Subject: Tee fitting for our ultra-high vacuum lines

We build ultra-high vacuum systems and need an equal CF100 tee to join a chamber, a pump and a gauge. We would take about 400 a year. It is a middle-priced product: sound, but no showpiece.

All three ports must meet CF100 flanges to ISO 3669: 152 mm across, 16 holes of 8.4 mm on a 130.3 mm circle, and a sealing edge on 115.3 mm, 0.65 mm below the face. Our copper gaskets are 120.45 x 101.8 x 2 mm. The mating flanges are 20 mm thick. We stock M8 x 50 bolts and put one washer under the nut. Each bolt can pull 13 kN, and the flanges should take that without lasting distortion.

The chamber, at one end of the run, and the gauge, on the branch, have bolt holes at any angle. The pump, at the other end, always has its holes evenly astride the plane of the tee.

Space is tight: no port face may lie more than 125 mm from the crossing of the axes. One person in gloves lifts the tee into place, so keep it under 6.5 kg. The pump needs at least 250 l/s of air in molecular flow along the run, entrance included.

The system works at 1e-10 mbar with the atmosphere outside, and we bake it at 400 °C. After a bake, the helium leak must be below 1e-9 mbar l/s. Our testers must be able to get helium to each gasket when the joint is shut.

We understand that yours is a machining and hand-welding shop, with no equipment for forming large tube and no face-grooving tool for the lathe. Please design within that.

# The design

**What the vacuum and the bolts ask for**

- Sixteen bolts at 13 kN pull 208 kN on each joint. This is the largest load by far.
- The atmosphere presses on the tube with 1 bar.
- At 1e-10 mbar and 400 °C, every wetted piece must be bare metal, with no trapped pocket open to the vacuum.
- An M8 x 50 bolt less a 20 mm mate, a 1.6 washer and a 6.8 nut leaves 21.6 mm for my flange.

**Tube size and arm length**

For air, a long tube passes 12.1 d³/L l/s (d and L in cm) and its entrance 11.6 l/s per cm².

| Tube, 2 mm wall, 219 long | Narrowest bore | Tube / entrance | Together |
|---|---|---|---|
| 88.9 | 84.9 | 338 / 657 | 223 l/s, too little |
| 101.6 | 96.4, at the weld beads | 495 / 847 | 312 l/s |

I take 101.6 x 2. As a plain long tube it buckles at 2E/(1-ν²)·(t/D)³, about 32 bar cold.

The 135 mm arm of metric tees breaks the 125 limit. Below 96.6 mm the chamfered corners of two neighbouring 152 mm rings would touch. I take the inch-series arm of 109.5, which sets each ring's back 12.2 mm clear of the other's rim.

**How the branch leaves the run**

| Body | Result |
|---|---|
| 152 mm cube, bored through | 3.51 l less 1.38 l of bores, at 7.93 kg/l, is 17 kg; its ports cannot rotate |
| Branch tube cut to a saddle and welded on the run | The weld follows a curve through the tight crotch, hard to penetrate evenly by hand |
| Tube tee with a short pulled outlet, plus a stub | The weld is a flat circle on a plain tube end |

The third wins. The shop cannot pull an outlet, so the tee is bought, 199 long and 56 from axis to outlet rim. A stub of 109.5 - 10 - 56 = 43.5 mm completes the branch. The butt weld goes right through, so it leaves no crevice on the vacuum side.

**Which ports turn**

Three fixed flanges cannot meet the chamber and gauge at any angle. Three rotatable ones would add a piece and gain nothing at the pump, whose hole position is known. So the chamber end and the branch rotate, and the pump end is fixed with its holes astride the tee's plane.

A rotatable flange is two pieces. An insert with the knife edge is welded to the tube. A loose bolt ring turns on it and pushes on its back. The ring's 104.9 bore cannot pass the 120.4 insert, so it needs no retaining spring.

**The seal**

With the faces shut, the two edges stand 1.3 mm apart, so each bites 0.35 mm into the 2 mm gasket. The recess is 120.6 across, which centres the gasket with 0.15 of play. The floor lies 1.2 below the face, so the copper inside the edge stays clear of it. The outer flank slopes at 20 degrees and forces the copper out against the recess wall.

Two slots, 1.5 wide, cross each face midway between holes and lead helium to the gasket's rim. They are 1.5 deep on the rings. On the fixed flange they are 1.2 deep, which keeps them above the knife's flank, 1.34 down where they end.

**The loose ring**

- The ring is 21.3 thick, just within the bolt's 21.6. Its pocket is 13 deep, which leaves an 8.3 shoulder.
- The shoulder bears on the insert between radii 52.65 and 58.6, or 2,080 mm²: 208 kN gives a mean of 100 MPa. In shear at the pocket wall, 208,000/(2π x 60.3 x 8.3) is 66 MPa.
- The ring slides back 37 mm to the collar's blend, which uncovers the knife edge for wiping.
- Slid back, it hangs 1.65 low on the tube. The insert's back tapers by 1.6 over 6 mm. With the 0.2 break on the pocket's mouth and 0.1 of radial play, that catches 1.9 and lifts the ring.

**Welds that cannot hide a leak**

At each port the tube's end sits in a socket 10 mm behind the face. A continuous bead inside the bore seals it. Outside, the fixed flange gets only four short stitches, so its socket vents to the air. The inserts get none: a 3 mm fillet would reach radius 53.8 and foul the ring, whose bore has a radius of 52.45.

**Pieces, materials and making**

| Piece | Count | Material | Process | What it asks of the shape |
|---|---|---|---|---|
| Run tube | 1 | 304 | Bought weld tee, three mouths faced | Short outlet |
| Branch stub | 1 | 304 | Stock tube, sawn and faced | Square ends for a close butt |
| Fixed flange | 1 | XM-19 | Turned from a forged ring, drilled, slotted, flank ground | Edge and bore on one axis |
| Insert | 2 | 304 | Turned from hollow bar | Back parallel to the edge |
| Bolt ring | 2 | A-286 | Turned from a forged ring, bought age-hardened; drilled, slotted | Face, pocket and shoulder in one chucking |
| Weld beads | - | 308L | TIG by hand | Room for the torch |

At 400 a year, turning needs no dies. The tubes keep the finish they come with, as the shop has no blasting. The fixed flange's flank lies in a 2.65 mm gap between tip and recess wall. Without a face-grooving tool it is ground last, with the flange turning, so the marks run round the seal. The insert has no wall there, so its flank can be turned.

**Bought parts**

The tube tee, ER308L wire and three soft polyethylene CF100 caps, which are not in the model yet. The customer has the gaskets, bolts, washers and nuts.

**Order of assembly**

1. Clean the pieces. Weld the stub to the collar under an argon purge.
2. Slide a ring onto the branch, pocket outward, then seat its insert. Do the same at the chamber end.
3. Seat the fixed flange with its holes astride the tee's plane.
4. Lay the three inside beads, then the four stitches.
5. Leak test, check that both rings turn, clean and cap.

**Check against the brief**

| Target | Verdict |
|---|---|
| CF100 interface, three ports | Met as drawn: 152 across, 16 holes of 8.4 on 130.3, edge on 115.3 and 0.65 down |
| Any hole angle at chamber and gauge | Met: both rings turn all round |
| Pump holes astride the plane | Met: the nearest lie 11.25 degrees to either side |
| Face within 125 mm of the crossing | Met: 109.5 |
| Under 6.5 kg | Met: 5.7 |
| 250 l/s along the run | Met: 312 by the sum above, which reads high for a short tube; Clausing's factor of 0.33 on the entrance gives about 280 |
| M8 x 50 bolts | Met at nominal length, with 0.3 to spare at every port; a bolt 0.5 short ends 0.2 inside the nut. Open: the buyer must be asked if the stock is at least 49.7 long, and my flanges may not run over 21.3 |
| 13 kN per bolt, no lasting distortion | Rings and fixed flange met on paper: beside a hole, 330 MPa against 590 in the rings, and 204 against 240 hot in the fixed flange. Not shown for the inserts; repeated use to be tested, see below |
| 1 bar outside | To be tested at the branch opening; the plain tube alone buckles at about 32 bar |
| Helium access | Met: two slots per face |
| 1e-10 mbar, 400 °C, leak below 1e-9 mbar l/s | To be tested |
| 400 a year, middle price | Not costed: the bought tee, both special steels and the welding hours must be priced before release |

**Where it is weak**

- **Flange roll.** The bolts pull 6.55 mm outside the insert's back edge: 208 kN x 6.55/2π is 217 N m around the ring. Over a section modulus of about 1,310 mm³ that is 166 MPa, but beside a hole (650 mm³) it is about 330. 304 yields at 205 cold, and bolt length stops me thickening the ring, so the rings are age-hardened A-286 (yield about 590 MPa, and still above 500 at 400 °C). The fixed flange has a 7.5 mm lever, which makes 248 N m. At 20 mm thick it would reach about 230 beside a hole; at 21.3 (1,220 mm³) it reaches about 204. That is the cold limit of 304 and well past its hot one, so this flange is XM-19, which welds to 304 and yields about 380 cold and 240 at 400 °C. I order it with a hot tensile certificate for at least 230. The closing rims limit the roll. Both steels cost more and are slower to machine. The 304 inserts are not worked out: the roll gathers the 208 kN at their back edge, and even the mean of 100 MPa is close to 304's yield at 400 °C. Their hot stress must be worked out before release; if it is too high, they become XM-19 too. Repeated tightening and baking must be tested.
- **Ring handling.** Ring and insert are both stainless steel and can gall, so the ring must be turned only unloaded. Pushed out of square, it may cock on the taper. Only one ring at a time can go right back.
- **Bolt access.** The holes nearest the crotches have only 37 to 39 mm behind them and the next ones 44 to 53, but a bolt with its head is 55 long, so those bolts enter from the mate's side.
- **Standing on the branch.** The loose ring lets the tee sink 0.65 mm onto its knife edge. So every port leaves with a soft cap, and the branch's must stay on until its joint is made.
- **Supply.** The bought tee's lengths must be confirmed with a supplier.

design.py (build123d, millimetres) builds the pieces and their assembly, and ends with product, the parts list, where each made piece names the folder of its shop programs. Its other words: bodies: what moves as one, the first standing still; joins: how the copies of a body hold; joints: a tree, each at 0 in the pose drawn; holds_by: the pair that keeps a setting, or hand, or load; stops: copies that meet at the end of a range; order: each copy with the way it comes from, and how far; show: about six seconds of the product at work; part_of: the larger machine; in_place: wound, tied or threaded where it sits; yearly: how many are made in a year; spec: the ratings, loads, sizes and flows of such a product.

FILE: design.py
from math import radians, tan

from build123d import *


# Tee
ARM = 109.5  # from the crossing of the axes to each flange face; an inch-series tee, shorter than the metric 135
TUBE_D = 101.6  # 4 inch tube
WALL = 2
COLLAR = 56  # from the run's axis to the collar's rim
CROTCH_R, SIDE_R = 3.5, 20  # the collar's blend is tight at the crotch and fades out at the sides

# CF100 face, ISO 3669
FLANGE_D, BORE_D = 152, 96.8
BOLTS, BOLT_D, BOLT_CIRCLE = 16, 8.4, 130.3
RECESS_D, FLOOR = 120.6, 1.2
KNIFE_D, KNIFE_TIP, FLANK_ANGLE = 115.3, 0.65, 20
STEEP_ANGLE = 60  # the inner side of the edge
GROOVE_W = 1.5  # helium leak grooves

# Flanges
FIXED_T, RING_T = 21.3, 21.3  # just within the reach of an M8 x 50 bolt
SOCKET_D = TUBE_D + 0.3
SETBACK = 10  # from the face to the socket's floor
POCKET = 13  # from the ring's face to its shoulder, which carries the bolts' 208 kN at 20 N m each
INSERT_D = RECESS_D - 0.2  # turns freely in the ring's pocket
RING_BORE_D = 104.9
LEAD_IN, LEAD_LENGTH = 1.6, 6  # the insert's tapered back lifts a ring that hangs on the tube, and still backs the seal
RING_GROOVE = 1.5  # deep
FIXED_GROOVE = FLOOR  # deep, so that it stays above the knife's flank
RIM_CHAMFER, EDGE_BREAK, LIP_BREAK, HOLE_CHAMFER = 0.7, 0.4, 0.2, 0.2
BRANCH_RING_TURN = 20

# Weld beads
STITCHES, STITCH_LEG = 4, 3  # behind the fixed flange
RIPPLES, RIPPLE_ANGLE = 7, 1.9
SEAM_W, SEAM_PROUD = 4, 0.3  # the crown round the branch
BEAD_W, BEAD_PROUD = 3, 0.2

TUBE_BORE = TUBE_D - 2 * WALL
RUN = 2 * (ARM - SETBACK)
STUB = ARM - SETBACK - COLLAR
RING_SLIDE = 37  # a ring goes back until it meets the collar's blend

HANGING = (Align.CENTER, Align.CENTER, Align.MAX)


def flank_depth(diameter):
    """How far the knife's flank lies under the flange face."""
    return KNIFE_TIP + (diameter - KNIFE_D) / 2 * tan(radians(FLANK_ANGLE))


def knife_profile(outer_d):
    """(r, z) from the tube socket through the bore, over the floor and the knife edge, and down its flank."""
    foot = KNIFE_D / 2 - (FLOOR - KNIFE_TIP) / tan(radians(STEEP_ANGLE))
    return [(SOCKET_D / 2, -SETBACK), (BORE_D / 2, -SETBACK), (BORE_D / 2, -FLOOR), (foot, -FLOOR),
            (KNIFE_D / 2, -KNIFE_TIP), (outer_d / 2, -flank_depth(outer_d))]


def bolt_flange(inside, thickness, back_chamfer, groove):
    """A CF100 flange with its face at z = 0, bored to the profile given from back to front."""
    with BuildPart() as flange:
        with BuildSketch(Plane.XZ) as section:
            Polygon(*inside, (RECESS_D / 2, 0), (FLANGE_D / 2, 0), (FLANGE_D / 2, -thickness), align=None)
            chamfer(section.vertices().group_by(Axis.X)[-1], RIM_CHAMFER)
            chamfer(section.vertices().group_by(Axis.Y)[0].sort_by(Axis.X)[0], back_chamfer)
            chamfer(section.vertices().group_by(Axis.Y)[-1].sort_by(Axis.X)[0], LIP_BREAK)
            chamfer(section.vertices().group_by(Axis.X)[0].sort_by(Axis.Y)[-1], LIP_BREAK)
        revolve(axis=Axis.Z)
        with PolarLocations(BOLT_CIRCLE / 2, BOLTS, start_angle=180 / BOLTS):
            Hole(BOLT_D / 2)
        chamfer(flange.edges(Select.LAST).filter_by(GeomType.CIRCLE), HOLE_CHAMFER)
        with BuildSketch():
            Rectangle(FLANGE_D, GROOVE_W)
            Circle(RECESS_D / 2 - GROOVE_W / 2, mode=Mode.SUBTRACT)
        extrude(amount=-groove, mode=Mode.SUBTRACT)
    return flange.part


def make_fixed_flange():
    return bolt_flange([(SOCKET_D / 2, -FIXED_T), *knife_profile(RECESS_D)], FIXED_T, RIM_CHAMFER, FIXED_GROOVE)


def make_bolt_ring():
    pocket = [(RING_BORE_D / 2, -RING_T), (RING_BORE_D / 2, -POCKET), (RECESS_D / 2, -POCKET)]
    return bolt_flange(pocket, RING_T, EDGE_BREAK, RING_GROOVE)


def make_insert():
    """The knife edge of a rotatable flange; z = 0 is the face of its seated ring."""
    with BuildPart() as insert:
        with BuildSketch(Plane.XZ) as section:
            taper = [(INSERT_D / 2, LEAD_LENGTH - POCKET), (INSERT_D / 2 - LEAD_IN, -POCKET)]
            Polygon((SOCKET_D / 2, -POCKET), *knife_profile(INSERT_D), *taper, align=None)
            chamfer(section.vertices().group_by(Axis.Y)[0].sort_by(Axis.X)[0], EDGE_BREAK)
            chamfer(section.vertices().group_by(Axis.X)[0].sort_by(Axis.Y)[-1], LIP_BREAK)
        revolve(axis=Axis.Z)
    return insert.part


def tee_solid(inset):
    """The run along Y and its collar toward -Z, filled, and inset under the outer skin."""
    radius, crotch_r = TUBE_D / 2 - inset, CROTCH_R + inset
    reach = radius + crotch_r
    side = Plane.YZ * RadiusArc((SIDE_R, 0), (0, -SIDE_R), -SIDE_R)
    crotch = Plane.YZ * RadiusArc((reach, -radius), (radius, -reach), -crotch_r)
    with BuildPart() as collar:
        Cylinder(radius, COLLAR, align=HANGING)
        with BuildSketch(Plane.YZ):
            Polygon((0, -SIDE_R), (radius, -reach), (radius, -COLLAR), (0, -COLLAR), align=None)
        extrude(amount=TUBE_D, both=True, mode=Mode.INTERSECT)
    with BuildPart() as tee:
        with BuildSketch(Plane.XZ):
            Circle(radius)
        extrude(amount=-RUN / 2)
        with BuildSketch(Plane.YZ):
            Polygon((0, 0), (SIDE_R, 0), (reach, -radius), (0, -radius), align=None)
        extrude(amount=TUBE_D, both=True, mode=Mode.SUBTRACT)
        # The flat cheeks where the blend runs out
        with BuildSketch(Plane.YZ):
            Rectangle(SIDE_R, SIDE_R, align=(Align.MIN, Align.MAX))
            with Locations((SIDE_R, -SIDE_R)):
                Circle(SIDE_R, mode=Mode.SUBTRACT)
        extrude(amount=radius, both=True)
        # The blend: half ellipses that fan from the run round to the collar
        for k in range(9):
            foot, top = side @ (k / 8), crotch @ (k / 8)
            with BuildSketch(Plane(foot, x_dir=(1, 0, 0), z_dir=(top - foot).cross(Vector(1, 0, 0)))):
                Ellipse(radius, (top - foot).length)
                split(bisect_by=Plane.XZ)
        loft()
        add(collar.part)
        mirror(about=Plane.XZ)
    return tee.part


def make_run_tube():
    """One length of tube, with the collar pulled out of its own wall."""
    # The pull thins the collar a little toward its rim; it is drawn at the full wall
    outside, inside = tee_solid(0), tee_solid(WALL)
    with BuildPart() as run:
        add(outside)
        add(inside, mode=Mode.SUBTRACT)
    return run.part


def make_branch_stub():
    with BuildPart() as stub:
        with BuildSketch():
            Circle(TUBE_D / 2)
            Circle(TUBE_BORE / 2, mode=Mode.SUBTRACT)
        extrude(amount=STUB)
    return stub.part


def make_stitch_weld():
    """A short rippled fillet in the corner between the tube and a face at z = 0."""
    with BuildPart() as bead:
        with PolarLocations(TUBE_D / 2, RIPPLES, -RIPPLE_ANGLE * (RIPPLES - 1) / 2, RIPPLE_ANGLE * RIPPLES):
            Sphere(STITCH_LEG)
        Cylinder(TUBE_D / 2, 4 * STITCH_LEG, mode=Mode.SUBTRACT)
        split(bisect_by=Plane.XY, keep=Keep.BOTTOM)
    return bead.part


def ring_bead(bed, crown_r):
    """A weld bead all round, which lies on the (r, z) line given and arches to crown_r at z = 0."""
    with BuildPart() as bead:
        with BuildSketch(Plane.XZ):
            with BuildLine():
                Polyline(*bed)
                ThreePointArc(bed[0], (crown_r, 0), bed[-1])
            make_face()
        revolve(axis=Axis.Z)
    return bead.part


def make_seam_weld():
    """The crown of the butt weld between collar and stub."""
    return ring_bead([(TUBE_D / 2, -SEAM_W / 2), (TUBE_D / 2, SEAM_W / 2)], TUBE_D / 2 + SEAM_PROUD)


def make_seam_root():
    """Where that weld comes through into the bore."""
    return ring_bead([(TUBE_BORE / 2, -BEAD_W / 2), (TUBE_BORE / 2, BEAD_W / 2)], TUBE_BORE / 2 - BEAD_PROUD)


def make_seal_weld():
    """The bead over the step from a tube's bore to its flange's."""
    step = [(TUBE_BORE / 2, -BEAD_W / 2), (TUBE_BORE / 2, 0), (BORE_D / 2, 0), (BORE_D / 2, BEAD_W / 2)]
    return ring_bead(step, BORE_D / 2 - BEAD_PROUD)


# Each port's face, with z pointing out of it
NEAR = Location((0, -ARM, ARM), (90, 0, 0))
FAR = Location((0, ARM, ARM), (-90, 0, -90))
BRANCH = Location((0, 0, 0), (180, 0, 0))

if __name__ == "__main__":
    insert, bolt_ring, seal, stitch = make_insert(), make_bolt_ring(), make_seal_weld(), make_stitch_weld()
    assembly = Compound(children=[
        Pos(0, 0, ARM) * make_run_tube(),  # Run tube-1
        Pos(0, 0, SETBACK) * make_branch_stub(),  # Branch stub-1
        FAR * make_fixed_flange(),  # Fixed flange-1
        NEAR * insert,  # Insert-1
        BRANCH * insert,  # Insert-2
        NEAR * bolt_ring,  # Bolt ring-1
        BRANCH * Rot(0, 0, BRANCH_RING_TURN) * bolt_ring,  # Bolt ring-2
        Pos(0, 0, ARM - COLLAR) * make_seam_weld(),  # Seam weld-1
        Pos(0, 0, ARM - COLLAR) * make_seam_root(),  # Seam root-1
        *[port * Pos(0, 0, -SETBACK) * seal for port in (NEAR, BRANCH, FAR)],  # Seal weld
        *[FAR * Pos(0, 0, -FIXED_T) * place * stitch for place in PolarLocations(0, STITCHES)],  # Stitch weld
    ])

STEEL = "stainless steel 304"
RING_STEEL = "stainless steel A-286"  # age-hardened; the bolts would bend a ring of 304 for good
FLANGE_STEEL = "stainless steel XM-19"  # can be welded, and stays strong enough in the bake
BRIGHT = "stainless steel"
FILLER = {"bought": "TIG filler wire ER308L", "material": "stainless steel 308L"}
SEAM_NAMES = ["Seam weld-1", "Seam root-1"]
SOCKETS = {"Seal weld-1": ("Insert-1", "Run tube-1"), "Seal weld-2": ("Insert-2", "Branch stub-1"),
           "Seal weld-3": ("Fixed flange-1", "Run tube-1")}
STITCH_NAMES = [f"Stitch weld-{n + 1}" for n in range(STITCHES)]
WETTED = ["Run tube-1", "Branch stub-1", "Fixed flange-1", "Insert-1", "Insert-2", "Seam root-1", *SOCKETS]
product = {
    "name": "CF100 tee with two rotatable flanges",
    "yearly": 400,
    "part_of": "ultra-high vacuum system",
    "pieces": {
        # No machine here pulls a collar from a closed tube, so the run is a tube-fitting maker's weld tee
        "Run tube": {"bought": f"butt-weld tube tee {TUBE_D} x {WALL} with short pulled outlet, {RUN:g} x {COLLAR}, all three mouths faced",
                     "material": STEEL, "finish": BRIGHT},
        "Branch stub": {"folder": "branch_stub", "material": STEEL, "finish": BRIGHT},
        "Fixed flange": {"folder": "fixed_flange", "material": FLANGE_STEEL, "finish": BRIGHT},
        "Insert": {"folder": "insert", "material": STEEL, "finish": BRIGHT},
        "Bolt ring": {"folder": "bolt_ring", "material": RING_STEEL, "finish": BRIGHT},
        "Seam weld": {**FILLER, "finish": BRIGHT},
        "Seam root": {**FILLER, "finish": BRIGHT},
        "Seal weld": {**FILLER, "finish": BRIGHT},
        "Stitch weld": {**FILLER, "finish": BRIGHT},
    },
    "bodies": {"tee": ["Run tube-1"], "run ring": ["Bolt ring-1"], "branch ring": ["Bolt ring-2"]},
    "joins": [
        # A TIG butt weld, right through, purged with argon
        ["Branch stub-1", "Run tube-1", "weld"],
        *[[bead, tube, "weld"] for bead in SEAM_NAMES for tube in ("Branch stub-1", "Run tube-1")],
        # TIG seal welds, continuous, from inside
        *[[*pair, "weld"] for pair in SOCKETS.values()],
        *[[bead, piece, "weld"] for bead, pair in SOCKETS.items() for piece in pair],
        # Outside only stitches, so that the socket vents to the air
        *[[stitch, piece, "weld"] for stitch in STITCH_NAMES for piece in ("Fixed flange-1", "Run tube-1")],
    ],
    # Each ring turns all round and is free until the user's 16 bolts, which are no part of the tee, clamp it
    # Off its insert a ring hangs loose on the tube, and only one at a time can go right back
    "joints": [
        {"name": "run ring", "type": "turn-slide", "on": "tee", "moves": "run ring", "at": [0, -ARM, ARM],
         "axis": [0, 1, 0], "range": [0, RING_SLIDE], "holds_by": "hand"},
        {"name": "branch ring", "type": "turn-slide", "on": "tee", "moves": "branch ring", "at": [0, 0, 0],
         "axis": [0, 0, 1], "range": [0, RING_SLIDE], "holds_by": "hand"},
    ],
    "stops": [
        {"joint": "run ring.slide", "at": 0, "between": ["Bolt ring-1", "Insert-1"]},
        {"joint": "run ring.slide", "at": RING_SLIDE, "between": ["Bolt ring-1", "Run tube-1"]},
        {"joint": "branch ring.slide", "at": 0, "between": ["Bolt ring-2", "Insert-2"]},
        {"joint": "branch ring.slide", "at": RING_SLIDE, "between": ["Bolt ring-2", "Run tube-1"]},
    ],
    "order": [
        {"put": ["Run tube-1"]},
        {"put": ["Branch stub-1"], "from": [0, 0, -1], "travel": 30},
        {"put": SEAM_NAMES, "in_place": "poured"},  # laid with the TIG torch
        {"put": ["Bolt ring-2"], "from": [0, 0, -1], "travel": 30},
        {"put": ["Insert-2"], "from": [0, 0, -1], "travel": 30},
        {"put": ["Bolt ring-1"], "from": [0, -1, 0], "travel": 30},
        {"put": ["Insert-1"], "from": [0, -1, 0], "travel": 30},
        {"put": ["Fixed flange-1"], "from": [0, 1, 0], "travel": 30},
        {"put": [*SOCKETS, *STITCH_NAMES], "in_place": "poured"},  # laid with the TIG torch
    ],
    "show": [
        {"move": {"run ring.slide": 25}, "seconds": 1},
        {"move": {"run ring.turn": 90}, "seconds": 1.2},
        {"move": {"run ring.slide": 0}, "seconds": 0.8},
        {"move": {"branch ring.slide": 25}, "seconds": 1},
        {"move": {"branch ring.turn": 110}, "seconds": 1.2},
        {"move": {"branch ring.slide": 0}, "seconds": 0.8},
    ],
    "spec": {
        "size": [FLANGE_D, 2 * ARM, ARM + FLANGE_D / 2],
        "grams": 5700,
        "mates": [
            ["Fixed flange-1", "CF100 flange", [0, ARM, ARM], [0, 1, 0]],
            ["Bolt ring-1", "CF100 flange", [0, -ARM, ARM], [0, -1, 0]],
            ["Bolt ring-2", "CF100 flange", [0, 0, 0], [0, 0, -1]],
        ],
        "vacuum": WETTED,
        "wetted": WETTED,
        "mbar": 1e-13,  # this and the temperatures hold with copper gaskets
        "bake_c": 450,
        "range_c": [-200, 450],
        "bar": 1,  # the air outside; the tee is not rated for pressure within
        "flows": [
            {"of": "vacuum", "in": [0, FLOOR + 1 - ARM, ARM], "out": [0, ARM - FLOOR - 1, ARM], "bore": 96},
            {"of": "vacuum", "in": [0, FLOOR + 1 - ARM, ARM], "out": [0, 0, FLOOR + 1], "bore": 96},
        ],
    },
}
